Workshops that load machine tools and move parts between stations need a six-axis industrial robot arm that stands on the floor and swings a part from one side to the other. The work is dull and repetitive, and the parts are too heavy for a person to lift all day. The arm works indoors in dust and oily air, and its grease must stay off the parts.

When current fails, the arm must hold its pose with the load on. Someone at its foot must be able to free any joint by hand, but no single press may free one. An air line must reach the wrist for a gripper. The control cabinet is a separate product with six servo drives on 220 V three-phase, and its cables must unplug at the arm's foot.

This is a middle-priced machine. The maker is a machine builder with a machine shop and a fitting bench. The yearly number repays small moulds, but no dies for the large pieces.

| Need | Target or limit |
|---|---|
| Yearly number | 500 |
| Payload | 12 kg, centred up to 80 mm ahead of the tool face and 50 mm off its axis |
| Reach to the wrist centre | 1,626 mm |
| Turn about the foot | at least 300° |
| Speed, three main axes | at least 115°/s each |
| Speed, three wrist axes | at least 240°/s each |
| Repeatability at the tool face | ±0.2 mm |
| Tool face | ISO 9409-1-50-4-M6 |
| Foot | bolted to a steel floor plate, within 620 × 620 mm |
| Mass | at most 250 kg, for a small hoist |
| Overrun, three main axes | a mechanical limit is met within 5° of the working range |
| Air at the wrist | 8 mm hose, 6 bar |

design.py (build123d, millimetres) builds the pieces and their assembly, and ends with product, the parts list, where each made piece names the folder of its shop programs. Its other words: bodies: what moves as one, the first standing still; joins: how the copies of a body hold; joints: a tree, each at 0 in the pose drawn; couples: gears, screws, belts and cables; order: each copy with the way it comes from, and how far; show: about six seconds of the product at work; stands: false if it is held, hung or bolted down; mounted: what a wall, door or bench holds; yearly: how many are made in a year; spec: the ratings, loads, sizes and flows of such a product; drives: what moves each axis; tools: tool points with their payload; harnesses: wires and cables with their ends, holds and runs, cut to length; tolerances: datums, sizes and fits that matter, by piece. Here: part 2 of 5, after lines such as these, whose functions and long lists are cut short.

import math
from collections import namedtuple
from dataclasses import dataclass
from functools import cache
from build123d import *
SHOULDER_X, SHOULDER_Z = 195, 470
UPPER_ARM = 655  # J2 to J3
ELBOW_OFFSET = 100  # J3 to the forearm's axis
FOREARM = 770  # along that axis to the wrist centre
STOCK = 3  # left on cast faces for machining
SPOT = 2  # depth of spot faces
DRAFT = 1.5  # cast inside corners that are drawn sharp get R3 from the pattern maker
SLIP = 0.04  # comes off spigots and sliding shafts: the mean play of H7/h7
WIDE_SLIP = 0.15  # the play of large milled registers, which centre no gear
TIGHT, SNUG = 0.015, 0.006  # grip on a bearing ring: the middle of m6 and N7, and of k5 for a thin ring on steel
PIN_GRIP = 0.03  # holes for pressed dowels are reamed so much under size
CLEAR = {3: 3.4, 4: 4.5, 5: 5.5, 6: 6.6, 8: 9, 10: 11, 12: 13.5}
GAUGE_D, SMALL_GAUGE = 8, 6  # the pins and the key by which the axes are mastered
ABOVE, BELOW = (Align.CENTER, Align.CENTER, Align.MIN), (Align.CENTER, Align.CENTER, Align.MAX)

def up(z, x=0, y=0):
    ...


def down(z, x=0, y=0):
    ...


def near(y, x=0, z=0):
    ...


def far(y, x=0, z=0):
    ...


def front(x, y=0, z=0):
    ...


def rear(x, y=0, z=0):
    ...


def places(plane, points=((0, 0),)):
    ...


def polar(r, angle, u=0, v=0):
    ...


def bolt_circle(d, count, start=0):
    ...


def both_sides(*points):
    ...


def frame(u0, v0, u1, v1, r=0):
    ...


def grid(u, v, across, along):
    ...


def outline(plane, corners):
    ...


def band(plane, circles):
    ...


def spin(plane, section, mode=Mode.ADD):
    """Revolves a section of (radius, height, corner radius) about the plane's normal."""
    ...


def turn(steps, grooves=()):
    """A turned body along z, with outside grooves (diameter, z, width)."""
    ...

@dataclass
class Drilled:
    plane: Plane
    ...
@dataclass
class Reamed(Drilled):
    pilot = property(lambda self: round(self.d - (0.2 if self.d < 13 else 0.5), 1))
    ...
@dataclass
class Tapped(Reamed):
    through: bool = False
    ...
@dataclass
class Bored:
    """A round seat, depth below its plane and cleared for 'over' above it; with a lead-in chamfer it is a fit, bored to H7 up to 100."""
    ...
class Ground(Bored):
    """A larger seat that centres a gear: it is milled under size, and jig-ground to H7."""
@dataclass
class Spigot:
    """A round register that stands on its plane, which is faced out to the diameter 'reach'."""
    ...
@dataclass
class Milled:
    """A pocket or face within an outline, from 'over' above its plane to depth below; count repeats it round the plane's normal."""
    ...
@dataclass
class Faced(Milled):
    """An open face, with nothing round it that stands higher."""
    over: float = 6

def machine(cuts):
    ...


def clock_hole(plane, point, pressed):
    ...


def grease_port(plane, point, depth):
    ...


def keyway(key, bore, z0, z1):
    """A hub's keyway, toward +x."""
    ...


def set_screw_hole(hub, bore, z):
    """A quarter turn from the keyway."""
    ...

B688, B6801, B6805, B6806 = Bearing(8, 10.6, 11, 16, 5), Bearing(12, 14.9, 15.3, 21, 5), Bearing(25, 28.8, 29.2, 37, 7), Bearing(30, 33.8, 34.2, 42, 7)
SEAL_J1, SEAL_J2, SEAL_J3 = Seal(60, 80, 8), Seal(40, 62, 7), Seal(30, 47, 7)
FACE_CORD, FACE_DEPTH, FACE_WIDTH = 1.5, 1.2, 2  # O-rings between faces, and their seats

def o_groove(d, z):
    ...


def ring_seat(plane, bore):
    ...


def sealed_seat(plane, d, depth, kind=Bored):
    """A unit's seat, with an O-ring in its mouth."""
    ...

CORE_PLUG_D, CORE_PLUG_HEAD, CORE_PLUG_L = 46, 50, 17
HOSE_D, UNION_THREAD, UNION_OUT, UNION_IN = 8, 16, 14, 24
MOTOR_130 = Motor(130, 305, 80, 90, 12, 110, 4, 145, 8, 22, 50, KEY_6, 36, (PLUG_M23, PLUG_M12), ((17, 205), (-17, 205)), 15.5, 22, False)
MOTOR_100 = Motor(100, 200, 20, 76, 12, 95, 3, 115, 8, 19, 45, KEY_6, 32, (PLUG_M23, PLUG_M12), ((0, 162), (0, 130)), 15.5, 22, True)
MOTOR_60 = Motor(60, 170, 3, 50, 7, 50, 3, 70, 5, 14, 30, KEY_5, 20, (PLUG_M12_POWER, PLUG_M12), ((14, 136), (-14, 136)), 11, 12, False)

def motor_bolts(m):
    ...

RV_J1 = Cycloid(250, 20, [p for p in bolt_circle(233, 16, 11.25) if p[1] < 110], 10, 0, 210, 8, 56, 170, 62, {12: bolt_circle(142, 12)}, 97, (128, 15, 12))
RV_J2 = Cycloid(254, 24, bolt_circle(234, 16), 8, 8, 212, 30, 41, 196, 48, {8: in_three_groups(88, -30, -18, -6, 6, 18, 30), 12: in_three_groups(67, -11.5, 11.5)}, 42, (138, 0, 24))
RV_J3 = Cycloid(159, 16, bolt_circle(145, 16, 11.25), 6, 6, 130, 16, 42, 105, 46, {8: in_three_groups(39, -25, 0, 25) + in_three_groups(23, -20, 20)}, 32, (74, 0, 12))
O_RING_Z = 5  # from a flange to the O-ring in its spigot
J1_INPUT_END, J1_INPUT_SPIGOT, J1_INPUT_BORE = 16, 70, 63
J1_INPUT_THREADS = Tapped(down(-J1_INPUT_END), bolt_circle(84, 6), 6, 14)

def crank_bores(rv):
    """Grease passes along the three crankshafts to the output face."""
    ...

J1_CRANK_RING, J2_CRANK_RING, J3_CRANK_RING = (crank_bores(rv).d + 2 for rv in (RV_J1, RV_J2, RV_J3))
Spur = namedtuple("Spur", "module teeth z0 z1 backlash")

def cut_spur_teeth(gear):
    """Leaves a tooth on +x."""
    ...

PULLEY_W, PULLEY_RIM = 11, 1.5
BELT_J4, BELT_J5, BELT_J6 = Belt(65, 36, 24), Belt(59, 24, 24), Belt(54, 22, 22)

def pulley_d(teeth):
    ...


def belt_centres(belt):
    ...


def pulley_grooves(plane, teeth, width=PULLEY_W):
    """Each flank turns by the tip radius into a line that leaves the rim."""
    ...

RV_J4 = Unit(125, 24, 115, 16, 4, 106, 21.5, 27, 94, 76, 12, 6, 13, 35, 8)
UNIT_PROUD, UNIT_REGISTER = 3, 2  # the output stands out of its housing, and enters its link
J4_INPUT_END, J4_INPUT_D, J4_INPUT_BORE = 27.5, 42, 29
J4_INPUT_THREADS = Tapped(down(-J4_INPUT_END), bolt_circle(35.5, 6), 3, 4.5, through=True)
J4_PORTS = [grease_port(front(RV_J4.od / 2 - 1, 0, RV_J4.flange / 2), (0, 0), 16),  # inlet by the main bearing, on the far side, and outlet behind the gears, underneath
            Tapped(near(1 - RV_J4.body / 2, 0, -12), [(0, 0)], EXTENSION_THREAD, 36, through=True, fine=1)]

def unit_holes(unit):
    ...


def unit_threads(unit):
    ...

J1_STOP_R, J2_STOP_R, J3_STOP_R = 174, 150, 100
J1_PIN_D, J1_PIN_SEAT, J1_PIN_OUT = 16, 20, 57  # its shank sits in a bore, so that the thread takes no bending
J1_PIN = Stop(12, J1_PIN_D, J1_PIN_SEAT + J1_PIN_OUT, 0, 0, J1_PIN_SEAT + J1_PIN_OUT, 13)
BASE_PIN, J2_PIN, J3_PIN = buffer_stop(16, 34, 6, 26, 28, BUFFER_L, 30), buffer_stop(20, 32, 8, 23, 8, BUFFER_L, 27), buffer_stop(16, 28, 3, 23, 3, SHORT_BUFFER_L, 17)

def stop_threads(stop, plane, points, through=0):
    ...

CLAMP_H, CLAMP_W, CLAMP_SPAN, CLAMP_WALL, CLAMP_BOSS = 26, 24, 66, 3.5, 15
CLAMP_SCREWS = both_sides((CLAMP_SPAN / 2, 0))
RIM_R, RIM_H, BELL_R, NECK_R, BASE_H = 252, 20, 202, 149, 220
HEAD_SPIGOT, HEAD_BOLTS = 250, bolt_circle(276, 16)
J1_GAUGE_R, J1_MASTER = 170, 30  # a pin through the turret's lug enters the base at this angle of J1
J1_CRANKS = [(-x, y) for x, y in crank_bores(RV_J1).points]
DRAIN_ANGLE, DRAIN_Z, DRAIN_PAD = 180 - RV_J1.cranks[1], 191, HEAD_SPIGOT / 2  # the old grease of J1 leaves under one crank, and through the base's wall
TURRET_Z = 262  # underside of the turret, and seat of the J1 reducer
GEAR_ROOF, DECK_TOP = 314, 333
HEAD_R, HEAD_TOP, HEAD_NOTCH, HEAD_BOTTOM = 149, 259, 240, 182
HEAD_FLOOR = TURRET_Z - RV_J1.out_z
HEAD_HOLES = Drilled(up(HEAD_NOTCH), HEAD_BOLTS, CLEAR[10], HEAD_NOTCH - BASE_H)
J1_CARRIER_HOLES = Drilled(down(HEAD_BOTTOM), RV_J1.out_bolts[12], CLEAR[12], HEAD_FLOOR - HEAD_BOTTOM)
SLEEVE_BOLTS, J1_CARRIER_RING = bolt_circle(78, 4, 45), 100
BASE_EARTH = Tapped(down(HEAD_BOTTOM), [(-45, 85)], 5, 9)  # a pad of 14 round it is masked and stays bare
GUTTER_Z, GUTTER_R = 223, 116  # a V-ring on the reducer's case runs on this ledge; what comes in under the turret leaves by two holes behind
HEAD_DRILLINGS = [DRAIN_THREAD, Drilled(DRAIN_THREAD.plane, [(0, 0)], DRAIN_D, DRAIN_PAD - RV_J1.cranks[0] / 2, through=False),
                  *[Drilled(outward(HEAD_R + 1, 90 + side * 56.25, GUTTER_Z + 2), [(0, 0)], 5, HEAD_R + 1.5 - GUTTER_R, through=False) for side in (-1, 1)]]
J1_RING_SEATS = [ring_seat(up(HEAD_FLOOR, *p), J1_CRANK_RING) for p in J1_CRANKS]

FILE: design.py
HEAD_CUTS = [
    Faced(up(HEAD_TOP), frame(-160, -160, 160, 160)),
    Bored(up(HEAD_FLOOR + 3), RV_J1.out_d + WIDE_SLIP, 3, lead=0.5),
    Bored(up(HEAD_TOP), RV_J1.od + 2, HEAD_TOP - TURRET_Z + RV_J1.flange + RV_J1.screw + 2),  # the reducer's flange and its screws turn in here
    Bored(up(HEAD_TOP), 2 * GUTTER_R, HEAD_TOP - GUTTER_Z),
    Bored(up(GUTTER_Z), RV_J1.body + 4, GUTTER_Z - HEAD_FLOOR - 4, lead=0.5),
    Milled(up(HEAD_TOP), frame(129, -9, 170, 9, 9), HEAD_TOP - HEAD_NOTCH, count=len(HEAD_BOLTS)),
    ring_seat(up(HEAD_FLOOR), J1_CARRIER_RING), *J1_RING_SEATS,
    Drilled(up(HEAD_FLOOR - FACE_DEPTH), J1_CRANKS[:1], 8, 11.5, through=False),
    Bored(up(HEAD_FLOOR - FACE_DEPTH), SEAL_J1.d, HEAD_FLOOR - HEAD_BOTTOM + STOCK, lead=0.5),
    Faced(down(HEAD_BOTTOM), frame(-135, -135, 135, 135)),
    Spigot(down(BASE_H), HEAD_SPIGOT - WIDE_SLIP, BASE_H - HEAD_BOTTOM, 320, lead=0),
    Bored(down(HEAD_BOTTOM), SEAL_J1.d, 2, lead=1),
    J1_CARRIER_HOLES,
    Drilled(down(BASE_H), HEAD_BOLTS, HEAD_HOLES.d, HEAD_HOLES.depth),
    Tapped(down(HEAD_BOTTOM), SLEEVE_BOLTS, 4, 9),
    BASE_EARTH,
]


@cache
def base_head_skin():
    with BuildPart() as head:
        spin(up(0), [(0, HEAD_BOTTOM - STOCK), (108, HEAD_BOTTOM - STOCK, 6), (128, 202, 6), (128.5, BASE_H - STOCK), (HEAD_R + 1, BASE_H - STOCK), (HEAD_R - 1, HEAD_TOP + STOCK), (0, HEAD_TOP + STOCK)])
        extrude(outline(up(HEAD_BOTTOM - STOCK), frame(90, -12, DRAIN_PAD + 1.8, 12, 4)).rotate(Axis.Z, DRAIN_ANGLE), 27, taper=-DRAFT)  # pad of the drain
    return head.part


@cache
def base_head_cores():
    with BuildPart() as core:
        spin(up(0), [(0, 161), (25, 161), (27, HEAD_FLOOR + 3), (103.5, HEAD_FLOOR + 3, 3), (104, GUTTER_Z + STOCK, 3), (112.5, GUTTER_Z + STOCK, 3), (113, 233, 3), (122, 233, 3), (123, HEAD_TOP + STOCK), (121, 285), (0, 285)])
    return [core.part]


def make_base_head():
    with BuildPart() as head:
        add(base_head_skin())
        add(base_head_cores(), mode=Mode.SUBTRACT)
        machine(HEAD_CUTS + HEAD_DRILLINGS)
    return head.part


SLEEVE_L, SLEEVE_BORE, SLEEVE_FLANGE = 144, 53, 5
SLEEVE_STEPS = [(SLEEVE_BORE, -SLEEVE_FLANGE, 3), (90, -SLEEVE_FLANGE), (90, 0), (SEAL_J1.d - SLIP, 0), (SEAL_J1.d - SLIP, SLEEVE_L - 4), (SEAL_J1.d - 2.5, SLEEVE_L), (SLEEVE_BORE, SLEEVE_L, 1.5)]
SLEEVE_GROOVES = [o_groove(SEAL_J1.d, 2 * O_RING_Z)]
SLEEVE_HOLES = Drilled(down(-SLEEVE_FLANGE), SLEEVE_BOLTS, CLEAR[4], SLEEVE_FLANGE)


def make_cable_sleeve():
    with BuildPart() as sleeve:
        turn(SLEEVE_STEPS, SLEEVE_GROOVES)
        SLEEVE_HOLES.cut()
    return sleeve.part


# The liner turns with the turret and keeps the cables off the sleeve; its lip hoods the sleeve's rim, and the seal holds its flange
LINER_D, LINER_WALL, LINER_DROP, LINER_H, LINER_COLLAR = 70, 2, 150, 13, 19
LINER_Z = GEAR_ROOF + SEAL_J1.width + 1


def make_cable_liner():
    tube, tail, skirt, flange = SLEEVE_BORE / 2 - 0.5, SLEEVE_BORE / 2 - 2, LINER_D / 2 - 0.1, SEAL_J1.od / 2 - 0.5
    with BuildPart() as liner:
        spin(up(0), [(tail, -LINER_DROP, 0.9), (tube, LINER_H - LINER_WALL, 3.2), (skirt - LINER_WALL + 0.1, LINER_H - LINER_WALL, 3.2), (skirt - LINER_WALL + 0.3, 0), (flange, 0), (flange, LINER_WALL), (skirt, LINER_WALL),
                     (skirt - 0.2, LINER_COLLAR, 0.6), (skirt - 1.8, LINER_COLLAR, 0.6), (skirt - LINER_WALL, LINER_H, 0.8), (tube - LINER_WALL, LINER_H, 5.2), (tail - LINER_WALL, -LINER_DROP)])
    return liner.part


# The boot shuts the cable way from above: its skirt grips the liner's collar, its neck is tied round the cables of the turret's motors,
# and its spout takes the others into the conduit
BOOT_Z, BOOT_H, BOOT_WALL = DECK_TOP + 1, 20, 2.5
BOOT_NECK_Y, BOOT_NECK_D, BOOT_NECK_H = 16, 20, 7
SPOUT_Z, SPOUT_D, SPOUT_START, SPOUT_END = 27, 36, 20, 81.5


def boot_forms(wall=0, past=0):
    """Cap with neck, and spout: their insides, which run past the open ends, or with a wall their outsides."""
    r, top, neck, spout = LINER_D / 2 - 0.4 + wall, BOOT_H - BOOT_WALL + wall, BOOT_NECK_D / 2 + wall, SPOUT_D / 2 + wall
    with BuildPart(mode=Mode.PRIVATE) as cap:
        spin(up(0), [(0, -past), (r, -past), (r - 0.4, top, 3 + wall), (0, top)])
        spin(up(0, 0, BOOT_NECK_Y), [(0, top - 1), (neck + 0.3, top - 1), (neck, BOOT_H + BOOT_NECK_H + past), (0, BOOT_H + BOOT_NECK_H + past)])
    with BuildPart(mode=Mode.PRIVATE) as tube:
        spin(near(0, 0, SPOUT_Z), [(0, SPOUT_START - spout + 4), (spout - 0.5, SPOUT_START - spout + 4, spout - 4), (spout, SPOUT_END + past), (0, SPOUT_END + past)])
    return [cap.part, tube.part]


def make_cable_boot():
    with BuildPart() as boot:
        add(boot_forms(BOOT_WALL))
        add(boot_forms(past=20), mode=Mode.SUBTRACT)
    return boot.part


BAND_D, BAND_W, BAND_T, BAND_EAR, BAND_EAR_H = 73.8, 5, 0.6, 8, 3  # an ear clamp draws the boot's skirt on to the liner


def make_boot_clamp():
    with BuildPart() as clamp:
        with BuildSketch():
            Circle(BAND_D / 2 + BAND_T)
            with Locations((0, BAND_D / 2)):
                RectangleRounded(BAND_EAR, 2 * BAND_EAR_H, 1)
            Circle(BAND_D / 2, mode=Mode.SUBTRACT)
        extrude(amount=BAND_W)
    return clamp.part


# ---------------------------------------------------------------- J1 gears
CENTRE_GEAR, PINION = Spur(2, 88, 0, 14, 0.08), Spur(2, 22, 35, 51, 0.08)
J1_MOTOR_Y = CENTRE_GEAR.module * (CENTRE_GEAR.teeth + PINION.teeth) / 2
CENTRE_GEAR_WEB = 8


def tip_d(gear):
    return gear.module * (gear.teeth + 2)


CENTRE_GEAR_STEPS = [(J1_INPUT_SPIGOT, 0), (tip_d(CENTRE_GEAR), 0), (tip_d(CENTRE_GEAR), CENTRE_GEAR.z1), (156, CENTRE_GEAR.z1), (140, CENTRE_GEAR_WEB), (J1_INPUT_SPIGOT, CENTRE_GEAR_WEB)]
CENTRE_GEAR_HOLES = Drilled(up(CENTRE_GEAR_WEB), J1_INPUT_THREADS.points, CLEAR[6], CENTRE_GEAR_WEB)
PINION_STEPS = [(MOTOR_130.shaft, 5), (36, 5), (36, PINION.z0), (tip_d(PINION), PINION.z0), (tip_d(PINION), PINION.z1), (MOTOR_130.shaft, PINION.z1)]
END_WASHER_T = 5
END_WASHER_STEPS = [(CLEAR[6], 0, 0), (28, 0), (28, END_WASHER_T), (13.5, END_WASHER_T), (CLEAR[6], END_WASHER_T - 3.45)]  # countersunk for ISO 10642 M6


def make_centre_gear():
    with BuildPart() as gear:
        turn(CENTRE_GEAR_STEPS)
        CENTRE_GEAR_HOLES.cut()
        cut_spur_teeth(CENTRE_GEAR)
    return gear.part


def make_pinion():
    with BuildPart() as gear:
        turn(PINION_STEPS)
        keyway(MOTOR_130.key, MOTOR_130.shaft, 0, PINION.z1)
        cut_spur_teeth(PINION)
    return gear.part


def make_end_washer():
    with BuildPart() as washer:
        turn(END_WASHER_STEPS)
    return washer.part


# ---------------------------------------------------------------- turret: parted on y = 0
DECK_R, J1_PAD = HEAD_R, 328
WALL_NEAR, WALL_FAR, WALL_T = -58, 12, 13
SHOULDER_R, J2_SEAT, J2_MOTOR_SEAT = 133, -62, 10
WINDOW_Z, WINDOW_R = 378, 52
EYE_X, EYE_Y, EYE_Z, EYE_BOLTS = 182, -22, 612, both_sides((23, 0))
CONDUIT_YAW, CLAMP_SPACER = 10, 10  # the conduit leaves the window away from the shoulder, which eases its loop
TURRET_CLAMP = up(J1_PAD, *polar(SPOUT_END + 0.5 + CLAMP_W / 2, -90 - CONDUIT_YAW)).rotated((0, 0, -CONDUIT_YAW))
WALL_OUTLINE = [(-134, 322), (110, 322), (150, 268), (186, 268, 8), (192, 292, 16), (210, 302, 16), (266, 313, 9), (254, 352), (250, 470), (219, 590), (217, EYE_Z + STOCK, 9), (147, EYE_Z + STOCK, 9),
                (140, 594, 8), (40, 580, 150), (-60, 514, 150), (-108, 420, 150), (-116, 352, 40), (-134, 333)]
WALL_POCKET = [(-104, 322), (112, 322), (112, 358, 8), (78, 396, 20), (40, 404, 12), (28, 424, 12), (32, 450, 12), (59, 458, 10), (66, 520, 60), (98, 576, 10), (44, 568, 138), (-51, 505, 138), (-96, 417, 138)]
DECK_FLAT = 144  # facet on the near side of the deck
J1_STOP = stop_threads(J1_PIN, down(TURRET_Z + J1_PIN_SEAT), [(J1_STOP_R, 0)])
J2_STOPS = stop_threads(J2_PIN, near(WALL_NEAR + SPOT, SHOULDER_X, SHOULDER_Z), [polar(J2_STOP_R, angle) for angle in (197, -82)])  # rear and forward
J2_GAUGE_R, J2_MASTER = 158, -60  # a pin through the wall enters the arm's lug at this angle of J2
SLING_THREADS = Tapped(up(J1_PAD), [(-96, 80), (-83, -98)], 12, 22)  # two DIN 580 eyebolts and the lifting eye take a three-leg sling
J1_MOTOR_THREADS = Tapped(up(J1_PAD, 0, J1_MOTOR_Y), motor_bolts(MOTOR_130), 8, 15)
J2_MOTOR_THREADS = Tapped(far(J2_MOTOR_SEAT, SHOULDER_X, SHOULDER_Z), motor_bolts(MOTOR_130), 8, 15)
TURRET_CLAMP_THREADS = Tapped(TURRET_CLAMP, CLAMP_SCREWS, 6, 15)
TURRET_BRACKET_THREADS = Tapped(up(J1_PAD), [(-100, 47), (-84, 47)], 5, 8.5)
TURRET_PORTS = [grease_port(up(J1_PAD), (78, 34), 16), grease_port(J2_MOTOR_THREADS.plane, (0, 82), 20)]  # grease inlets of J1 and J2
TURRET_CUTS = [
    Faced(down(TURRET_Z), frame(-200, -160, 200, 160), over=8),
    Ground(down(TURRET_Z), RV_J1.body, RV_J1.spigot + 6, lead=1),
    Bored(down(GEAR_ROOF), SEAL_J1.od, SEAL_J1.width + 1 + LINER_WALL, lead=1),
    Bored(down(GEAR_ROOF), LINER_D, DECK_TOP - GEAR_ROOF + 1),
    Bored(down(TURRET_Z, J1_STOP_R), J1_PIN_D + 0.02, J1_PIN_SEAT, lead=0.5),
    Tapped(down(TURRET_Z), RV_J1.bolts, RV_J1.screw, 17),
    Reamed(down(TURRET_Z), [(-J1_GAUGE_R, 0)], GAUGE_D, 18),
    J1_STOP,
    Faced(up(EYE_Z), frame(140, -70, 225, 20)),
    Milled(up(J1_PAD), frame(-74, 42, 74, 195, 9), over=6),
    Milled(up(J1_PAD), frame(-116, 25, 92, 57, 5), over=6),
    Milled(up(J1_PAD), frame(-60, -156, 38, -73, 6), over=14),
    *sealed_seat(J1_MOTOR_THREADS.plane, MOTOR_130.pilot, MOTOR_130.pilot_h + 0.5, Ground),
    Bored(J1_MOTOR_THREADS.plane, 56, 57),  # room for the pinion
    *[Bored(up(J1_PAD, *p), 32, 0, over=10) for p in SLING_THREADS.points],
    J1_MOTOR_THREADS, TURRET_CLAMP_THREADS, TURRET_BRACKET_THREADS, SLING_THREADS, TURRET_PORTS[0],
    Tapped(up(EYE_Z, EYE_X, EYE_Y), EYE_BOLTS, 6, 11),
    Bored(near(J2_SEAT, SHOULDER_X, SHOULDER_Z), 2 * SHOULDER_R, 0, over=STOCK + 1),
    Ground(near(J2_SEAT, SHOULDER_X, SHOULDER_Z), RV_J2.body, RV_J2.spigot + 2, lead=1),
    Bored(near(J2_MOTOR_SEAT - 18, SHOULDER_X, SHOULDER_Z), SEAL_J2.d + 10, 22),  # the motor's seat is centred on this bore
    *[Bored(near(WALL_NEAR + SPOT, SHOULDER_X + x, SHOULDER_Z + z), J2_PIN.body + 4, 0, over=10) for x, z in J2_STOPS.points],
    Tapped(near(J2_SEAT, SHOULDER_X, SHOULDER_Z), RV_J2.bolts, 8, 16),
    J2_STOPS,
    Reamed(near(WALL_NEAR, SHOULDER_X, SHOULDER_Z), [polar(J2_GAUGE_R, 90 - J2_MASTER)], GAUGE_D, WALL_T + 1),
    Bored(J2_MOTOR_THREADS.plane, 190, 0, over=STOCK + 1),
    Ground(J2_MOTOR_THREADS.plane, MOTOR_130.pilot, MOTOR_130.pilot_h + 0.5, lead=0.5),
    Bored(J2_MOTOR_THREADS.plane.offset(-MOTOR_130.pilot_h - 0.5), SEAL_J2.od, SEAL_J2.width + 1, lead=0.5),
    J2_MOTOR_THREADS, TURRET_PORTS[1],
]


def roof(bottom, top):
    """Section across the turret whose faces fall away from the parting."""
    fall = 200 * math.tan(math.radians(1.1))
    return outline(front(-200), [(0, bottom), (200, bottom + fall), (200, top - fall), (0, top), (-200, top - fall), (-200, bottom + fall)])


@cache
def turret_deck():
    with BuildPart() as deck:
        extrude(band(up(250), [(0, 0, DECK_R), (126, 0, 62)]), DECK_TOP + 1 - 250)
        fillet(deck.edges().group_by(Axis.Z)[-1], 12)
        split(bisect_by=far(-DECK_FLAT))
        extrude(outline(far(0), frame(-73, 300, 73, 350, 14)), J1_MOTOR_Y + 68, taper=1.1)  # pad of the J1 motor
        with BuildPart() as lug:  # for the J1 gauge pin
            extrude(outline(near(0), frame(-184, 245, -135, 279, 5)), 18, taper=3, both=True)
            fillet(lug.edges().group_by(Axis.Y)[0] + lug.edges().group_by(Axis.Y)[-1], 3)
        extrude(roof(TURRET_Z - 5.5, DECK_TOP), 400, mode=Mode.INTERSECT)
    return deck.part


@cache
def turret_skin():
    with BuildPart() as turret:
        extrude(outline(near(0), WALL_OUTLINE), -WALL_NEAR, taper=DRAFT)
        fillet(turret.edges().group_by(Axis.Y)[0], 5)
        extrude(outline(far(0), WALL_OUTLINE), WALL_FAR, taper=DRAFT)
        spin(far(0, SHOULDER_X, SHOULDER_Z), [(0, J2_SEAT - STOCK), (SHOULDER_R - 2, J2_SEAT - STOCK, 5), (SHOULDER_R, 0), (SHOULDER_R - 0.5, J2_MOTOR_SEAT + STOCK, 8), (0, J2_MOTOR_SEAT + STOCK)])
        add(turret_deck())
        with BuildPart():  # blend from the deck into the wall
            extrude(outline(front(-130), [(WALL_NEAR + 8, 324), (WALL_NEAR + 8, 376), (WALL_NEAR + 1, 376), (WALL_NEAR - 4, 338, 24), (-128, 328), (-128, 324)]), 260)
            Cylinder(120, 400, align=ABOVE, mode=Mode.INTERSECT)
    return turret.part


@cache
def turret_cores():
    with BuildPart() as gears:  # gear room and lightening pockets
        spin(up(0), [(0, 240), (102, 240), (102, 274), (98, 279), (97, GEAR_ROOF, 6), (0, GEAR_ROOF)])
        with Locations(*[(x, J1_MOTOR_Y + y, 302) for x, y in motor_bolts(MOTOR_130)], *places(TURRET_CLAMP.offset(302 - J1_PAD), CLAMP_SCREWS)):
            Cone(10, 13, 14, align=ABOVE, mode=Mode.SUBTRACT)
        with BuildSketch(up(240)) as pockets:
            add(band(up(0), [(0, 0, DECK_R - 10), (108, 0, 50)]))
            Circle(127, mode=Mode.SUBTRACT)
            for start, end in ((60, 148), (223, 290)):  # solid under the motor, the sling's threads and the facet
                Polygon((0, 0), polar(250, start), polar(250, end), align=None, mode=Mode.SUBTRACT)
                fillet(pockets.vertices(Select.LAST), 4)
        extrude(amount=GEAR_ROOF + 4 - 240)
        with BuildPart():  # print
            extrude(band(up(225), [(0, 0, DECK_R - 6), (110, 0, 53)]), 35)
            extrude(roof(230, 300), 400, mode=Mode.INTERSECT)
    with BuildPart() as window:
        extrude(outline(near(WALL_FAR), WALL_POCKET), WALL_FAR - WALL_NEAR - WALL_T, taper=DRAFT)
        fillet(window.edges().group_by(Axis.Y)[0], 5)
        extrude(outline(far(WALL_FAR), WALL_POCKET), 25, taper=3)
        spin(near(WALL_NEAR, 0, WINDOW_Z), [(0, -20), (WINDOW_R - 3, -20), (WINDOW_R - 2, -4, 4), (WINDOW_R + 3, 0), (WINDOW_R + 1, 22), (0, 22)])
        add(turret_deck(), mode=Mode.SUBTRACT)
    with BuildPart() as shoulder:
        spin(near(J2_SEAT - STOCK, SHOULDER_X, SHOULDER_Z), [(0, -59), (115, -59, 8), (115, -42, 5), (103, -34), (103, 0), (101, 25), (0, 25)])
        with Locations(*places(near(-4, SHOULDER_X, SHOULDER_Z), motor_bolts(MOTOR_130))):
            Cone(13, 10, 12, align=ABOVE, mode=Mode.SUBTRACT)
    return [gears.part, window.part, shoulder.part]


def make_turret():
    with BuildPart() as turret:
        add(turret_skin())
        add(turret_cores(), mode=Mode.SUBTRACT)
        machine(TURRET_CUTS)
    return turret.part


EYE_L, EYE_W, EYE_H, EYE_FOOT = 58, 12, 25, 6
EYE_BORE, EYE_BORE_Z = 12, 13  # for a 5/16 or 3/8 inch shackle: pins of 9.5 and 11, jaws of 13.5 and 16.8
EYE_HOLES = Drilled(up(EYE_FOOT), EYE_BOLTS, CLEAR[6], EYE_FOOT)
EYE_OUTLINE = frame(-EYE_L / 2, -EYE_W / 2, EYE_L / 2, EYE_W / 2, 3)
EYE_CUTS = [Milled(up(EYE_H), frame(16, -25, 50, 25), EYE_H - EYE_FOOT, count=2), EYE_HOLES, Drilled(near(-EYE_W / 2), [(0, EYE_BORE_Z)], EYE_BORE, EYE_W)]


def make_lifting_eye():
    with BuildPart() as eye:
        extrude(outline(up(0), EYE_OUTLINE), EYE_H)
        machine(EYE_CUTS)
    return eye.part


# ---------------------------------------------------------------- upper arm: J2 at the origin, J3 on +x
ARM_OUT, ARM_PARTING, ARM_IN, ARM_SKIRT, ARM_WALL = -175, -120, -106, -90, 8
ARM_OUTLINE = [(0, 0, 120), (420, -826, -780), (UPPER_ARM, 0, 77), (450, 1668, -1600)]
ARM_ROOM = [(96, -94, 10), (250, -56, 700), (420, -33, 700), (580, -57, 10), (566, 0, 70), (584, 64, 10), (420, 56, 900), (250, 72, 900), (92, 98, 10), (142, 0, 130)]
J2_OUT, J2_FLOOR, J2_RECESS = J2_SEAT - RV_J2.out_z, -128, 104
J3_SEAT = -88
J3_OUT, J3_FLOOR, J3_RECESS = J3_SEAT - RV_J3.out_z, -150, 58
J2_FLOOR_D, J3_FLOOR_D = 2 * J2_RECESS - 12, 2 * J3_RECESS - 18
ARM_CLAMPS, ARM_PAD = [(252, 8), (547, 14)], ARM_OUT - 2
CORE_HOLES = [(215, 4), (345, 10), (475, 10)]
TOOLING_HOLES = Tapped(near(ARM_OUT), CORE_HOLES, 8, ARM_WALL + 1, through=True)  # under the conduit, and plugged flush
LUG_W, LUG_FACE = 44, -68  # meets the J2 buffers
J3_GAUGE_AT, J3_MASTER = 205, -50  # a pin through the elbow's cheek enters the arm at this angle of J3
ARM_GAUGE = Reamed(far(ARM_IN), [polar(J3_STOP_R, J3_GAUGE_AT, UPPER_ARM)], SMALL_GAUGE, 8, through=False)
J2_CARRIER_HOLES = [Drilled(near(J2_FLOOR), points, CLEAR[d], J2_OUT - J2_FLOOR) for d, points in RV_J2.out_bolts.items()]
J3_CARRIER_HOLES = Drilled(near(J3_FLOOR, UPPER_ARM), RV_J3.out_bolts[8], CLEAR[8], J3_OUT - J3_FLOOR)
ARM_CLAMP_THREADS = Tapped(near(ARM_PAD), [(x, z + u) for x, z in ARM_CLAMPS for u, _ in CLAMP_SCREWS], 6, 15)
J3_STOPS = stop_threads(J3_PIN, far(ARM_IN - SPOT), [polar(J3_STOP_R, angle, UPPER_ARM) for angle in (152.5, 187.5)], 30)
J2_RING_SEATS = [ring_seat(far(J2_OUT, x, z), J2_CRANK_RING) for x, z in crank_bores(RV_J2).points]
J3_RING_SEATS = [ring_seat(far(J3_OUT, UPPER_ARM + x, z), J3_CRANK_RING) for x, z in crank_bores(RV_J3).points]
ARM_PORTS = [grease_port(near(J2_FLOOR), crank_bores(RV_J2).points[2], J2_OUT - J2_FLOOR),  # the outlets of J2 and J3, each behind one crank
             grease_port(near(J3_FLOOR, UPPER_ARM), crank_bores(RV_J3).points[0], J3_OUT - J3_FLOOR)]
ARM_CUTS = [
    Bored(far(ARM_SKIRT), 250, 0, over=STOCK + 1),
    Bored(far(ARM_SKIRT), RV_J2.body + 6, ARM_SKIRT - J2_OUT - 4),
    Bored(far(J2_OUT + 4), RV_J2.out_d + WIDE_SLIP, 4, lead=1),
    Bored(far(ARM_IN, UPPER_ARM), RV_J3.body + 4, ARM_IN - J3_OUT - 3, over=1),
    Bored(far(J3_OUT + 3, UPPER_ARM), RV_J3.out_d + WIDE_SLIP, 3, lead=0.5),
    *J2_RING_SEATS, *J3_RING_SEATS,
    *[Bored(far(ARM_IN, *p), CORE_PLUG_D, ARM_WALL + 1, lead=0.5) for p in CORE_HOLES],
    *[Bored(far(ARM_IN - SPOT, *p), J3_PIN.body + 4, 0, over=3) for p in J3_STOPS.points],
    J3_STOPS, ARM_GAUGE,
    Reamed(far(LUG_FACE), [(J2_GAUGE_R, 0)], GAUGE_D, 10, through=False),
    *[Bored(near(ARM_PAD, *p), 20, 0, over=3) for p in ARM_CLAMP_THREADS.points],
    Bored(near(J2_FLOOR), J2_FLOOR_D, 0, over=12),
    Bored(near(J3_FLOOR, UPPER_ARM), J3_FLOOR_D, 0, over=12),
    *J2_CARRIER_HOLES, J3_CARRIER_HOLES, ARM_CLAMP_THREADS, *ARM_PORTS,
]


@cache
def upper_arm_skin():
    with BuildPart() as arm:
        extrude(band(near(ARM_PARTING), ARM_OUTLINE), ARM_PARTING - ARM_OUT, taper=2)
        extrude(band(far(ARM_PARTING), ARM_OUTLINE), ARM_IN - ARM_PARTING, taper=2)
        fillet(arm.edges().group_by(Axis.Y)[0], 9)
        fillet(arm.edges().group_by(Axis.Y)[-1], 5)
        spin(far(0), [(0, ARM_PARTING), (117.5, ARM_PARTING), (116, ARM_SKIRT + STOCK), (107, ARM_SKIRT + STOCK), (105, ARM_IN - 1), (0, ARM_IN - 1)])
        with BuildPart() as lug:
            extrude(outline(far(ARM_IN - 2, J2_STOP_R), frame(-16, -LUG_W / 2, 22, LUG_W / 2, 6)), LUG_FACE - ARM_IN + 2, taper=DRAFT)
            fillet(lug.edges().group_by(Axis.Y)[-1], 2)
        fillet(arm.edges(Select.NEW), 4)
        for x, floor, r in ((0, J2_FLOOR, J2_RECESS), (UPPER_ARM, J3_FLOOR, J3_RECESS)):
            depth = floor - ARM_OUT - 2
            spin(near(ARM_OUT, x), [(0, -depth), (r - 6, -depth, 4), (r - 1, -1.5, 3), (r + 4, 1), (0, 1)], Mode.SUBTRACT)
        with Locations(*places(near(ARM_OUT + 3), ARM_CLAMP_THREADS.points)):
            Cone(9, 8, 7, align=ABOVE)
    return arm.part


@cache
def upper_arm_cores():
    with BuildPart() as room:
        extrude(outline(near(ARM_IN - ARM_WALL), ARM_ROOM), ARM_IN - ARM_OUT - 2 * ARM_WALL, taper=2)
        fillet(room.edges().group_by(Axis.Y)[0] + room.edges().group_by(Axis.Y)[-1], 4)
        with Locations(*places(far(ARM_OUT + 4), ARM_CLAMP_THREADS.points)):
            Cone(13, 10, 21, align=ABOVE, mode=Mode.SUBTRACT)
        with Locations(*places(near(ARM_IN - 6), J3_STOPS.points)):
            Cone(19, 16, 26, align=ABOVE, mode=Mode.SUBTRACT)
        with Locations(*places(near(ARM_IN - 6), ARM_GAUGE.points)):
            Cone(16, 13, 13, align=ABOVE, mode=Mode.SUBTRACT)
        with Locations(near(ARM_IN - 6, J2_STOP_R)):  # backs the lug
            Cone(36, 28, 12, align=ABOVE, mode=Mode.SUBTRACT)
        with Locations(*places(far(ARM_IN - ARM_WALL - 1), CORE_HOLES)):
            Cone(CORE_PLUG_D / 2 - 2, CORE_PLUG_D / 2 - 4, 35, align=ABOVE)
    with BuildPart() as pocket:
        spin(far(ARM_IN, UPPER_ARM), [(0, -22), (62, -22, 4), (64, 0), (62, 22), (0, 22)])
    return [room.part, pocket.part]


def make_upper_arm():
    with BuildPart() as arm:
        add(upper_arm_skin())
        add(upper_arm_cores(), mode=Mode.SUBTRACT)
        machine([TOOLING_HOLES, *ARM_CUTS])
    return arm.part


# Hard plates floor both recesses, and spread the preload of the carrier screws (24 kN for M8, 55 for M12) to under 160 MPa on the casting
THRUST_T, THRUST_PLUG_HOLE = 5, 14


def thrust_plate_blank(rv, d, outlet):
    with BuildSketch() as blank:
        Circle(d / 2 - 0.5)
        for size, points in rv.out_bolts.items():
            with Locations(*points):
                Circle(CLEAR[size] / 2, mode=Mode.SUBTRACT)
        with Locations(*outlet.points):
            Circle(THRUST_PLUG_HOLE / 2, mode=Mode.SUBTRACT)
    return blank.face()


J2_THRUST, J3_THRUST = (RV_J2, J2_FLOOR_D, ARM_PORTS[0]), (RV_J3, J3_FLOOR_D, ARM_PORTS[1])


def make_j2_thrust_plate():
    return flat_piece(thrust_plate_blank(*J2_THRUST), THRUST_T)


def make_j3_thrust_plate():
    return flat_piece(thrust_plate_blank(*J3_THRUST), THRUST_T)


# ---------------------------------------------------------------- elbow housing: x is the forearm's axis, J3 lies under the origin
ELBOW_PARTING, J3_MOTOR_SEAT, ELBOW_SIDE = -70, -48, 76
GEARBOX_REAR, GEARBOX_FRONT, GEARBOX_WALL, ROLL_WALL = 96, 160, 12, 18  # the front wall is thicker behind the roll housing
BARREL_R = 85
CHEEK_OUTLINE = [(0, -150), (96, -162, 30), (144, -122, 60), (GEARBOX_FRONT + 4, -78, 40), (GEARBOX_FRONT + 4, 68, 6), (76, 42, 30), (-16, -26, 20), (-40, -80)]
CHEEK_CREASE, CHEEK_BEVEL = ((160, 45), (40, -22)), 13
# The belt room's floor and its front wall run on as two ribs into the barrel, as far as the motor's flange, and a web fills the corner above them
RIB_END = 56
GEARBOX_OUTLINE = [(GEARBOX_REAR - 5, 142, 8), (GEARBOX_REAR - 5, -53, 5), (RIB_END, -53, 6), (RIB_END, -71, 6), (144, -71, 12), (128, -114, 40), (98, -138, 20), (RIB_END, -136, 6), (RIB_END, -156, 6), (100, -160, 30),
                   (142, -124, 60), (GEARBOX_FRONT + 5, -84, 30), (GEARBOX_FRONT + 5, 118, 10), (146, 142, 10)]
RIB_SLOPE = [(RIB_END - 6, -80), (180, -80), (180, 90), (GEARBOX_REAR - 7, 90), (GEARBOX_REAR - 7, 30), (RIB_END - 6, -52)]
WEB_OUTLINE = [(0, -24, 6), (0, -45, 6), (60, -45), (64, -62, 4), (104, -62, 4), (104, 8, 4)]
FRAME_BOLTS, FRAME_DOWELS = both_sides((28, -37), (58, 47), (59, 124)), [(0, -41), (0, 124)]
ROLL_BOLTS, ROLL_SPIGOT = bolt_circle(138, 12, 15), 80
J3_MOTOR_THREADS = Tapped(far(J3_MOTOR_SEAT, 0, -ELBOW_OFFSET), motor_bolts(MOTOR_100), 8, 14)
STOP_BLOCK_BOLTS, STOP_BLOCK_DOWELS = ([polar(94, angle) for angle in angles] for angles in ((15, 45), (28, 57)))
STOP_DOWEL, STOP_DOWEL_L, STOP_DOWEL_IN = 10, 20, 12  # they take the stop's load
CHEEK_T, ROLL_CLOCK = ELBOW_PARTING - J3_SEAT, (0, 69)
BELT_HATCH = up(138, 124, -2)  # over the motor pulleys of J4 and J5
BELT_WINDOW, BELT_COVER_BOLTS = frame(-14, -45, 15, 45, 9), grid(0, 0, 28, 106)
GLAND_Y, GLAND_Z, GLAND_LEAN = -40, 104, 15  # the gland points a little forward, which eases the loop over J3
GLAND_BOLTS = (34, 54)
GLAND_BRACKET_THREADS = Tapped(front(GEARBOX_FRONT), [(GLAND_Y + v, GLAND_Z) for v in GLAND_BOLTS], 5, GEARBOX_WALL + 1, through=True)
ELBOW_CLIP_THREAD = Tapped(far(ELBOW_SIDE - SPOT), [(128, 78)], 6, 14, through=True)
J3_WALL = J3_MOTOR_SEAT - ELBOW_PARTING
ELBOW_PORT = grease_port(J3_MOTOR_THREADS.plane, (-58, 0), J3_WALL)  # inlet of J3
J3_MOTOR_FACE = Milled(J3_MOTOR_THREADS.plane, frame(-BARREL_R - 3, -BARREL_R - 3, RIB_END - 4, BARREL_R + 12, 9), over=STOCK + 1)

ELBOW_CUTS = [
    Faced(near(J3_SEAT), frame(-100, -200, 180, 80)),
    Ground(near(J3_SEAT, 0, -ELBOW_OFFSET), RV_J3.body, RV_J3.spigot + 2, lead=1),
    Bored(near(ELBOW_PARTING, 0, -ELBOW_OFFSET), SEAL_J3.d + 8, J3_WALL + STOCK + 1),  # the motor's seat is centred on this bore
    Tapped(near(J3_SEAT, 0, -ELBOW_OFFSET), RV_J3.bolts, 6, 12),
    Tapped(near(J3_SEAT, 0, -ELBOW_OFFSET), STOP_BLOCK_BOLTS, 8, 16),
    Reamed(near(J3_SEAT, 0, -ELBOW_OFFSET), STOP_BLOCK_DOWELS, STOP_DOWEL + 0.02, STOP_DOWEL_IN + 1, through=False),
    Reamed(near(J3_SEAT, 0, -ELBOW_OFFSET), [polar(J3_STOP_R, J3_GAUGE_AT + 90 - J3_MASTER)], SMALL_GAUGE, CHEEK_T),
    J3_MOTOR_FACE,
    Bored(J3_MOTOR_THREADS.plane, MOTOR_100.pilot, MOTOR_100.pilot_h + 0.5, lead=0.5),
    Bored(J3_MOTOR_THREADS.plane.offset(-MOTOR_100.pilot_h - 0.5), SEAL_J3.od, SEAL_J3.width + 1, lead=0.5),
    Bored(far(ELBOW_SIDE - SPOT, 128, 88), 44, 0, over=3),
    J3_MOTOR_THREADS, ELBOW_PORT, ELBOW_CLIP_THREAD,
    Faced(front(GEARBOX_FRONT), frame(-100, -110, 90, 140)),
    Bored(front(GEARBOX_FRONT), ROLL_SPIGOT, ROLL_WALL + 1, lead=1),
    Tapped(front(GEARBOX_FRONT), ROLL_BOLTS, 5, 12),
    GLAND_BRACKET_THREADS, clock_hole(front(GEARBOX_FRONT), ROLL_CLOCK, True),
    Faced(BELT_HATCH, frame(-40, -85, 45, 85)),
    Milled(BELT_HATCH, BELT_WINDOW, 26),
    Tapped(BELT_HATCH, BELT_COVER_BOLTS, 4, 7),
    Milled(rear(GEARBOX_REAR), [(-35.5, -49, 5), (100, -49, 5), (100, 165, 5), (-68, 165, 5), (-68, 41, 5), (-35.5, -9)], over=7),
    Tapped(rear(GEARBOX_REAR), FRAME_BOLTS, 5, 8.5),
    Reamed(rear(GEARBOX_REAR), FRAME_DOWELS, 5 - PIN_GRIP, 8, through=False),
]


@cache
def elbow_housing_skin():
    (x0, z0), (x1, z1) = CHEEK_CREASE
    crease = Axis((x0, J3_SEAT, z0), (x0 - x1, 0, z0 - z1))
    with BuildPart() as elbow:
        extrude(outline(near(ELBOW_PARTING), CHEEK_OUTLINE), ELBOW_PARTING - J3_SEAT + 2, taper=3)
        fillet(elbow.edges().group_by(Axis.Y)[0], 4)
        split(bisect_by=Plane(crease.position, z_dir=Vector(0, 1, 0).rotate(crease, -CHEEK_BEVEL)))
        spin(far(0, 0, -ELBOW_OFFSET), [(0, J3_SEAT - STOCK), (BARREL_R - 1, J3_SEAT - STOCK, 4), (BARREL_R, ELBOW_PARTING), (BARREL_R - 2, J3_MOTOR_SEAT + STOCK, 8), (0, J3_MOTOR_SEAT + STOCK)])
        with BuildPart() as side:
            extrude(outline(near(ELBOW_PARTING), GEARBOX_OUTLINE), 8, taper=3)
            fillet(side.edges().group_by(Axis.Y)[0], 4)
        with BuildPart():
            extrude(outline(far(ELBOW_PARTING), GEARBOX_OUTLINE), ELBOW_SIDE - ELBOW_PARTING + 1, taper=1.1)
            extrude(outline(front(50), [(-80, -175), (-50, -175), (ELBOW_SIDE, -72, 50), (ELBOW_SIDE, 144, 18), (-80, 144)]), 130, mode=Mode.INTERSECT)
            extrude(outline(up(-180), RIB_SLOPE), 330, mode=Mode.INTERSECT)
        with BuildPart() as web:
            extrude(outline(far(ELBOW_PARTING), WEB_OUTLINE), J3_WALL + 2.5, taper=5)
            fillet(web.edges().group_by(Axis.Y)[-1], 1.5)
    return elbow.part


@cache
def elbow_housing_cores():
    with BuildPart() as room:  # belt room
        extrude(outline(front(GEARBOX_REAR + GEARBOX_WALL + 2), frame(-65, -50, 63, 118, 14)), GEARBOX_FRONT - GEARBOX_REAR - 2 * GEARBOX_WALL - 2)
        fillet(room.edges().group_by(Axis.X)[0] + room.edges().group_by(Axis.X)[-1], 5)
        spin(rear(GEARBOX_FRONT), [(0, 0), (95, 0), (77, ROLL_WALL, 5), (0, ROLL_WALL)], Mode.SUBTRACT)
        extrude(band(front(GEARBOX_REAR - 10), [(0, 0, 31), (WRIST_MOTOR_Y, 83, 26), (-WRIST_MOTOR_Y, 83, 26)]), 30)
        with Locations(front(GEARBOX_FRONT - 20)):
            Cylinder(ROLL_SPIGOT / 2 - STOCK, 30, align=ABOVE)
        with BuildPart():  # prints, carried down to the parting
            extrude(outline(far(ELBOW_PARTING), frame(64, -38, 110, 114, 8)), 134, taper=DRAFT)
            extrude(outline(far(ELBOW_PARTING), frame(150, -44, 192, 44, 8)), 112, taper=DRAFT)
            add(elbow_housing_skin(), mode=Mode.SUBTRACT)
    with BuildPart() as pocket:
        spin(near(J3_SEAT - STOCK, 0, -ELBOW_OFFSET), [(0, -18), (60, -18, 4), (62, 0), (60, 20), (0, 20)])
    return [room.part, pocket.part]


def make_elbow_housing():
    with BuildPart() as elbow:
        add(elbow_housing_skin())
        add(elbow_housing_cores(), mode=Mode.SUBTRACT)
        machine(ELBOW_CUTS)
    return elbow.part


STOP_BLOCK_T, STOP_BLOCK_R, STOP_BLOCK_ARC = 15, (82, 106), (5, 65)
STOP_BLOCK_HOLES = Drilled(up(STOP_BLOCK_T), STOP_BLOCK_BOLTS, CLEAR[8], STOP_BLOCK_T, counterbore=(14, 8.5))
STOP_BLOCK_CUTS = [STOP_BLOCK_HOLES, Reamed(down(0), STOP_BLOCK_DOWELS, STOP_DOWEL - PIN_GRIP, STOP_DOWEL_L - STOP_DOWEL_IN, through=False)]


def stop_block_blank():
    with BuildSketch() as blank:
        Circle(STOP_BLOCK_R[1])
        Circle(STOP_BLOCK_R[0], mode=Mode.SUBTRACT)
        Polygon((0, 0), *(polar(200, a) for a in STOP_BLOCK_ARC), align=None, mode=Mode.INTERSECT)
        fillet(blank.vertices(), 3)
    return blank.face()


def make_stop_block():
    with BuildPart() as block:
        extrude(stop_block_blank(), STOP_BLOCK_T)
        machine(STOP_BLOCK_CUTS)
    return block.part


# ---------------------------------------------------------------- rear motor frame and belt drives: z runs forward
FRAME_T, TENSION_T, WRIST_MOTOR_Y = 14, 6, 33
FRAME_X = GEARBOX_REAR - FRAME_T
BELT_MOTOR_X = FRAME_X - TENSION_T
J4_MOTOR_AT = (WRIST_MOTOR_Y, math.sqrt(belt_centres(BELT_J4) ** 2 - WRIST_MOTOR_Y**2))
J5_MOTOR_AT = (-WRIST_MOTOR_Y, math.sqrt(belt_centres(BELT_J5) ** 2 - WRIST_MOTOR_Y**2))
TENSION_SLOTS, TENSION_TRAVEL = [(-14, 40), (14, 40), (0, -39)], 4
FRAME_OUTLINE = [(-35, -47, 8), (35, -47, 8), (35, -8, 12), (67, 42, 10), (67, 134, 10), (-67, 134, 10), (-67, 42, 10), (-35, -8, 12)]
FRAME_HOLES = Drilled(down(0), FRAME_BOLTS, CLEAR[5], FRAME_T, counterbore=(10, 5.5))
TENSION_THREADS = Tapped(down(0), [(y + u, z + v) for y, z in (J4_MOTOR_AT, J5_MOTOR_AT) for u, v in TENSION_SLOTS], 5, FRAME_T, through=True)
J6_MOTOR_THREADS = Tapped(down(0), motor_bolts(MOTOR_60), 5, FRAME_T, through=True)
RETAINING_THREADS = Tapped(up(FRAME_T), bolt_circle(48, 2, 24), 3, 6)  # for the washers that lap the bearing's outer ring
FRAME_CUTS = [
    Bored(up(FRAME_T), B6806.od, B6806.width, lead=0.5),
    Bored(up(FRAME_T), 38, FRAME_T + 1),
    *[Bored(up(FRAME_T, *p), 50, FRAME_T + 1) for p in (J4_MOTOR_AT, J5_MOTOR_AT)],
    Reamed(up(FRAME_T), FRAME_DOWELS, 5.02, FRAME_T),
    Bored(down(0), MOTOR_60.pilot, MOTOR_60.pilot_h + 0.5, lead=0.5),
    FRAME_HOLES, TENSION_THREADS, J6_MOTOR_THREADS, RETAINING_THREADS,
]


def make_motor_frame():
    with BuildPart() as plate:
        extrude(outline(up(0), FRAME_OUTLINE), FRAME_T)
        machine(FRAME_CUTS)
    return plate.part


TENSION_MOTOR_THREADS = Tapped(up(TENSION_T), motor_bolts(MOTOR_60), 5, TENSION_T, through=True)


def tension_plate_blank():
    with BuildSketch() as blank:
        add(outline(up(0), [(-31, -31, 4), (-8, -48, 5), (8, -48, 5), (31, -31, 4), (31, 50, 6), (-31, 50, 6)]))
        Circle(MOTOR_60.pilot / 2 + 0.25, mode=Mode.SUBTRACT)
        with Locations(*TENSION_SLOTS):
            SlotCenterToCenter(TENSION_TRAVEL, 6, rotation=90, mode=Mode.SUBTRACT)
    return blank.face()


@cache
def make_tension_plate():
    with BuildPart() as plate:
        extrude(tension_plate_blank(), TENSION_T)
        TENSION_MOTOR_THREADS.cut()
    return plate.part


J5_TEETH_X, J4_TEETH_X = 98.5, 113.5  # where each belt's teeth begin
PULLEY_HUB, PULLEY_FLANGE = 26, 42
PULLEY_SET_SCREW = set_screw_hole(PULLEY_HUB, MOTOR_60.shaft, 12)


def motor_pulley_steps(teeth_x):
    """Measured from the motor's face."""
    z, start, d = teeth_x - BELT_MOTOR_X, MOTOR_60.pilot_h + 1, pulley_d(BELT_J5.driver)
    return [(MOTOR_60.shaft, start), (PULLEY_HUB, start), (PULLEY_HUB, z - PULLEY_RIM), (PULLEY_FLANGE, z - PULLEY_RIM), (PULLEY_FLANGE, z), (d, z), (d, z + PULLEY_W, 1), (MOTOR_60.shaft, z + PULLEY_W)]


def motor_pulley_grooves(teeth_x):
    return pulley_grooves(up(teeth_x - BELT_MOTOR_X + PULLEY_W), BELT_J5.driver)


def motor_pulley(teeth_x):
    with BuildPart() as pulley:
        turn(motor_pulley_steps(teeth_x))
        keyway(MOTOR_60.key, MOTOR_60.shaft, 0, 60)
        machine([motor_pulley_grooves(teeth_x), PULLEY_SET_SCREW])
    return pulley.part


def make_j4_motor_pulley():
    return motor_pulley(J4_TEETH_X)


def make_j5_motor_pulley():
    return motor_pulley(J5_TEETH_X)


J4_SEAT = 192
J4_PULLEY_L, J4_PULLEY_WEB = J4_SEAT - J4_INPUT_END - J4_TEETH_X, 4
J4_PULLEY_STEPS = [(44, 0), (pulley_d(BELT_J4.driven), 0), (pulley_d(BELT_J4.driven), PULLEY_W), (61, PULLEY_W), (61, PULLEY_W + PULLEY_RIM), (51, PULLEY_W + PULLEY_RIM), (51, J4_PULLEY_L + 3),
                   (J4_INPUT_D, J4_PULLEY_L + 3), (J4_INPUT_D, J4_PULLEY_L), (28, J4_PULLEY_L), (28, J4_PULLEY_L - J4_PULLEY_WEB), (44, J4_PULLEY_L - J4_PULLEY_WEB)]
J4_PULLEY_CUTS = [pulley_grooves(down(0), BELT_J4.driven), Drilled(up(J4_PULLEY_L), J4_INPUT_THREADS.points, CLEAR[3], J4_PULLEY_WEB)]


def make_j4_pulley():
    with BuildPart() as pulley:
        turn(J4_PULLEY_STEPS)
        machine(J4_PULLEY_CUTS)
    return pulley.part


TUBE_D, TUBE_BORE, TUBE_START, DOG_X, DOG_D, DOG_L = 25, 20, 137, 146, 5, 8
TUBE_SEAT, TUBE_PLAY, PLUG_IN_LEAD = 24.5, 0.08, 1.5  # the tube's machined end slides in the pulley; lead-in of pulley and coupling
J5_PULLEY_X = GEARBOX_REAR - B6806.width
J5_PULLEY_TEETH, J5_PULLEY_L, J5_PULLEY_HUB = J5_TEETH_X - J5_PULLEY_X, 66, 36
J5_PULLEY_STEPS = [(TUBE_D, 0), (B6806.bore + TIGHT, 0), (B6806.bore + TIGHT, B6806.width), (32.4, B6806.width), (32.4, J5_PULLEY_TEETH), (pulley_d(BELT_J5.driven), J5_PULLEY_TEETH), (pulley_d(BELT_J5.driven), J5_PULLEY_TEETH + PULLEY_W),
                   (PULLEY_FLANGE, J5_PULLEY_TEETH + PULLEY_W), (PULLEY_FLANGE, J5_PULLEY_TEETH + PULLEY_W + PULLEY_RIM), (J5_PULLEY_HUB, J5_PULLEY_TEETH + PULLEY_W + PULLEY_RIM), (J5_PULLEY_HUB, J5_PULLEY_L),
                   (TUBE_SEAT, J5_PULLEY_L, PLUG_IN_LEAD), (TUBE_SEAT, TUBE_START - 1 - J5_PULLEY_X), (TUBE_D, TUBE_START - 1 - J5_PULLEY_X)]
J5_PULLEY_GROOVES = pulley_grooves(down(J5_PULLEY_TEETH), BELT_J5.driven)
DOG_HOLES = [Reamed(plane, [(0, DOG_X - J5_PULLEY_X)], DOG_D - PIN_GRIP, DOG_L) for plane in (front(J5_PULLEY_HUB / 2), rear(-J5_PULLEY_HUB / 2))]


def make_j5_pulley():
    with BuildPart() as pulley:
        turn(J5_PULLEY_STEPS)
        machine([J5_PULLEY_GROOVES, *DOG_HOLES])
    return pulley.part


COUPLING_D, COUPLING_END = 24, 52
COUPLING_STEPS = [(MOTOR_60.shaft, MOTOR_60.pilot_h + 1), (COUPLING_D, MOTOR_60.pilot_h + 1), (COUPLING_D, COUPLING_END), (MOTOR_60.shaft, COUPLING_END, PLUG_IN_LEAD)]
COUPLING_SET_SCREW = set_screw_hole(COUPLING_D, MOTOR_60.shaft, 16)


def make_coupling():
    with BuildPart() as sleeve:
        turn(COUPLING_STEPS)
        keyway(MOTOR_60.key, MOTOR_60.shaft, 0, COUPLING_END)
        COUPLING_SET_SCREW.cut()
    return sleeve.part


# ---------------------------------------------------------------- roll housing, hub and forearm: z runs forward
ROLL_D, ROLL_FLANGE_D, ROLL_FLANGE = RV_J4.od, 150, 10
ROLL_L = J4_SEAT - GEARBOX_FRONT
TAB_L, TAB_W, TAB_H = 8, 14, 20
ROLL_STEPS = [(70, -4), (ROLL_SPIGOT - WIDE_SLIP, -4), (ROLL_SPIGOT - WIDE_SLIP, 0), (ROLL_FLANGE_D, 0), (ROLL_FLANGE_D, ROLL_FLANGE, 1), (ROLL_D + 2, ROLL_FLANGE), (ROLL_D + 2, ROLL_L - 3), (ROLL_D, ROLL_L),
              (RV_J4.body, ROLL_L), (RV_J4.body, ROLL_L - RV_J4.depth - 1), (70, ROLL_L - RV_J4.depth - 1)]
ROLL_HOLES = Drilled(up(ROLL_FLANGE), ROLL_BOLTS, CLEAR[5], ROLL_FLANGE)


def tab_seat(r, z):
    """Flat and thread for a zero tab, underneath."""
    return [Milled(near(1 - r, 0, z), frame(-20, -TAB_L / 2 - 0.1, 20, TAB_L / 2 + 0.1), over=2), Tapped(near(1 - r, 0, z), [(0, 0)], 3, 5)]


ROLL_TAB = tab_seat(RV_J4.od / 2, RV_J4.flange - 6)
ROLL_CUTS = [Tapped(up(ROLL_L), unit_holes(RV_J4).points, 4, 10.5), Drilled(down(0), ROLL_BOLTS, ROLL_HOLES.d, ROLL_FLANGE), clock_hole(down(0), ROLL_CLOCK, False),
             Drilled(near(-ROLL_D / 2 - 1, 0, ROLL_L + J4_PORTS[1].plane.origin.Z), [(0, 0)], 16, 12)]  # for the extension of the reducer's outlet


def make_roll_housing():
    with BuildPart() as housing:
        turn(ROLL_STEPS)
        machine(ROLL_CUTS)
    return housing.part


HUB_X, FOREARM_X, FOREARM_END = J4_SEAT + RV_J4.out_z - UNIT_REGISTER, 263, 630
HUB_D, HUB_L, HUB_WEB, HUB_BORE = 120, FOREARM_X - HUB_X, 11, 98
HUB_BOLTS, COLLAR_BOLTS = bolt_circle(112, 16, 11.25), bolt_circle(103, 16, 11.25)  # a bit holder of 10 passes beside the tube
HUB_CLOCK, COLLAR_CLOCK = (0, 55), (0, 48)
HUB_STEPS = [(RV_J4.out_d, 0), (HUB_D, 0, 1), (HUB_D, HUB_L), (HUB_BORE, HUB_L), (HUB_BORE, HUB_WEB), (40, HUB_WEB), (40, UNIT_REGISTER), (RV_J4.out_d, UNIT_REGISTER)]
HUB_HOLES = Drilled(up(HUB_WEB), unit_threads(RV_J4).points, CLEAR[RV_J4.out_screw], HUB_WEB - UNIT_REGISTER)
HUB_TAB = tab_seat(HUB_D / 2, 6)
HUB_CUTS = [HUB_HOLES, Tapped(up(HUB_L), HUB_BOLTS, 4, 10), clock_hole(up(HUB_L), HUB_CLOCK, True), *HUB_TAB]


def make_forearm_hub():
    with BuildPart() as hub:
        turn(HUB_STEPS)
        machine(HUB_CUTS)
    return hub.part


TAB_OUTLINE = frame(-TAB_W / 2, -TAB_L / 2, TAB_W / 2, TAB_L / 2, 1)
TAB_HOLE = Drilled(up(TAB_H), [(0, 0)], CLEAR[3], TAB_H, counterbore=(6, 8))


@cache
def make_zero_tab():
    with BuildPart() as tab:
        extrude(outline(up(0), TAB_OUTLINE), TAB_H)
        TAB_HOLE.cut()
    return tab.part


FOREARM_L, FOREARM_FLANGE, FOREARM_R, FOREARM_WALL = FOREARM_END - FOREARM_X, 12, (50, 43), 6
FOREARM_WAIST = [(46.5, 72), (43.2, 205)]  # radius and z
COLLAR_R, WRIST_SPIGOT = 56, 84
HOSE_CLIP_X, HOSE_PAD, HOSE_Z = 420, 49, 72
HOSE_CLIP_THREADS = Tapped(far(HOSE_PAD, 0, HOSE_CLIP_X - FOREARM_X), both_sides((9, 0)), 4, 14, through=True)
FOREARM_BACK_FACES = [Spigot(up(FOREARM_FLANGE), 2 * FOREARM_R[0] + 0.6, 6, 130, lead=0), Spigot(down(FOREARM_L - FOREARM_FLANGE), 2 * FOREARM_R[1] + 0.6, 6, 130, lead=0)]
FOREARM_CUTS = [
    Faced(up(FOREARM_L), frame(-60, -60, 60, 60)),
    Bored(up(FOREARM_L), WRIST_SPIGOT, 5, lead=0.5),
    FOREARM_BACK_FACES[1],
    Drilled(up(FOREARM_L), COLLAR_BOLTS, CLEAR[4], FOREARM_FLANGE),
    clock_hole(up(FOREARM_L), COLLAR_CLOCK, False),
    Faced(down(-4), frame(-65, -65, 65, 65)),
    Spigot(down(0), HUB_BORE - WIDE_SLIP, 4, 130),
    FOREARM_BACK_FACES[0],
    Drilled(down(0), HUB_BOLTS, CLEAR[4], FOREARM_FLANGE),
    clock_hole(down(0), HUB_CLOCK, False),
    Milled(HOSE_CLIP_THREADS.plane, frame(-30, -25, 30, 25), over=4),
    HOSE_CLIP_THREADS,
]


@cache
def forearm_skin():
    inner, outer = FOREARM_FLANGE + 2, FOREARM_L - FOREARM_FLANGE - 2
    with BuildPart() as tube:
        spin(up(0), [(0, -7), (41, -7), (51, -6), (51.5, -2.5), (HUB_D / 2, -2), (HUB_D / 2, inner), (FOREARM_R[0], inner + 0.5, 3), *((r, z, 900) for r, z in FOREARM_WAIST),
                     (FOREARM_R[1], outer - 0.5, 3), (COLLAR_R, outer), (COLLAR_R, FOREARM_L + 2), (35, FOREARM_L + 3.6), (0, FOREARM_L + 3.6)])
        extrude(outline(far(40, 0, HOSE_CLIP_X - FOREARM_X), frame(-17, -13, 17, 13, 5)), HOSE_PAD + 2 - 40, taper=8)
        fillet(tube.edges(Select.NEW), 3)
    return tube.part


@cache
def forearm_cores():
    r0, r1 = (r - FOREARM_WALL for r in FOREARM_R)
    with BuildPart() as core:
        spin(up(0), [(0, -46), (r0 - 2, -44), (r0 - 2, 30, 200), *((r - FOREARM_WALL, z, 900) for r, z in FOREARM_WAIST), (r1, FOREARM_L - 20), (r1, FOREARM_L + 40), (0, FOREARM_L + 42)])
    return [core.part]


def make_forearm():
    with BuildPart() as tube:
        add(forearm_skin())
        add(forearm_cores(), mode=Mode.SUBTRACT)
        machine(FOREARM_CUTS)
    return tube.part


HOSE_CLIP_H, HOSE_CLIP_L = 38, 20
HOSE_CLIP_OUTLINE = frame(-15, -HOSE_CLIP_L / 2, 15, HOSE_CLIP_L / 2, 4)
HOSE_CLIP_HOLES = Drilled(up(HOSE_CLIP_H), HOSE_CLIP_THREADS.points, CLEAR[4], HOSE_CLIP_H, counterbore=(8, 10))
HOSE_CLIP_CUTS = [HOSE_CLIP_HOLES, Drilled(near(-HOSE_CLIP_L / 2), [(0, HOSE_Z - HOSE_PAD)], HOSE_D, HOSE_CLIP_L)]


def make_hose_clip():
    with BuildPart() as clip:
        extrude(outline(up(0), HOSE_CLIP_OUTLINE), HOSE_CLIP_H)
        machine(HOSE_CLIP_CUTS)
    return clip.part


# ---------------------------------------------------------------- wrist housing: the origin is the wrist centre
WRIST_R, WRIST_RIM, WRIST_FAR, CAP_BORE = 58, -63.5, 38, 70
J5_SEAT = 49  # from the wrist centre toward the hand's side plate
WRIST_FACE = FOREARM_END - FOREARM
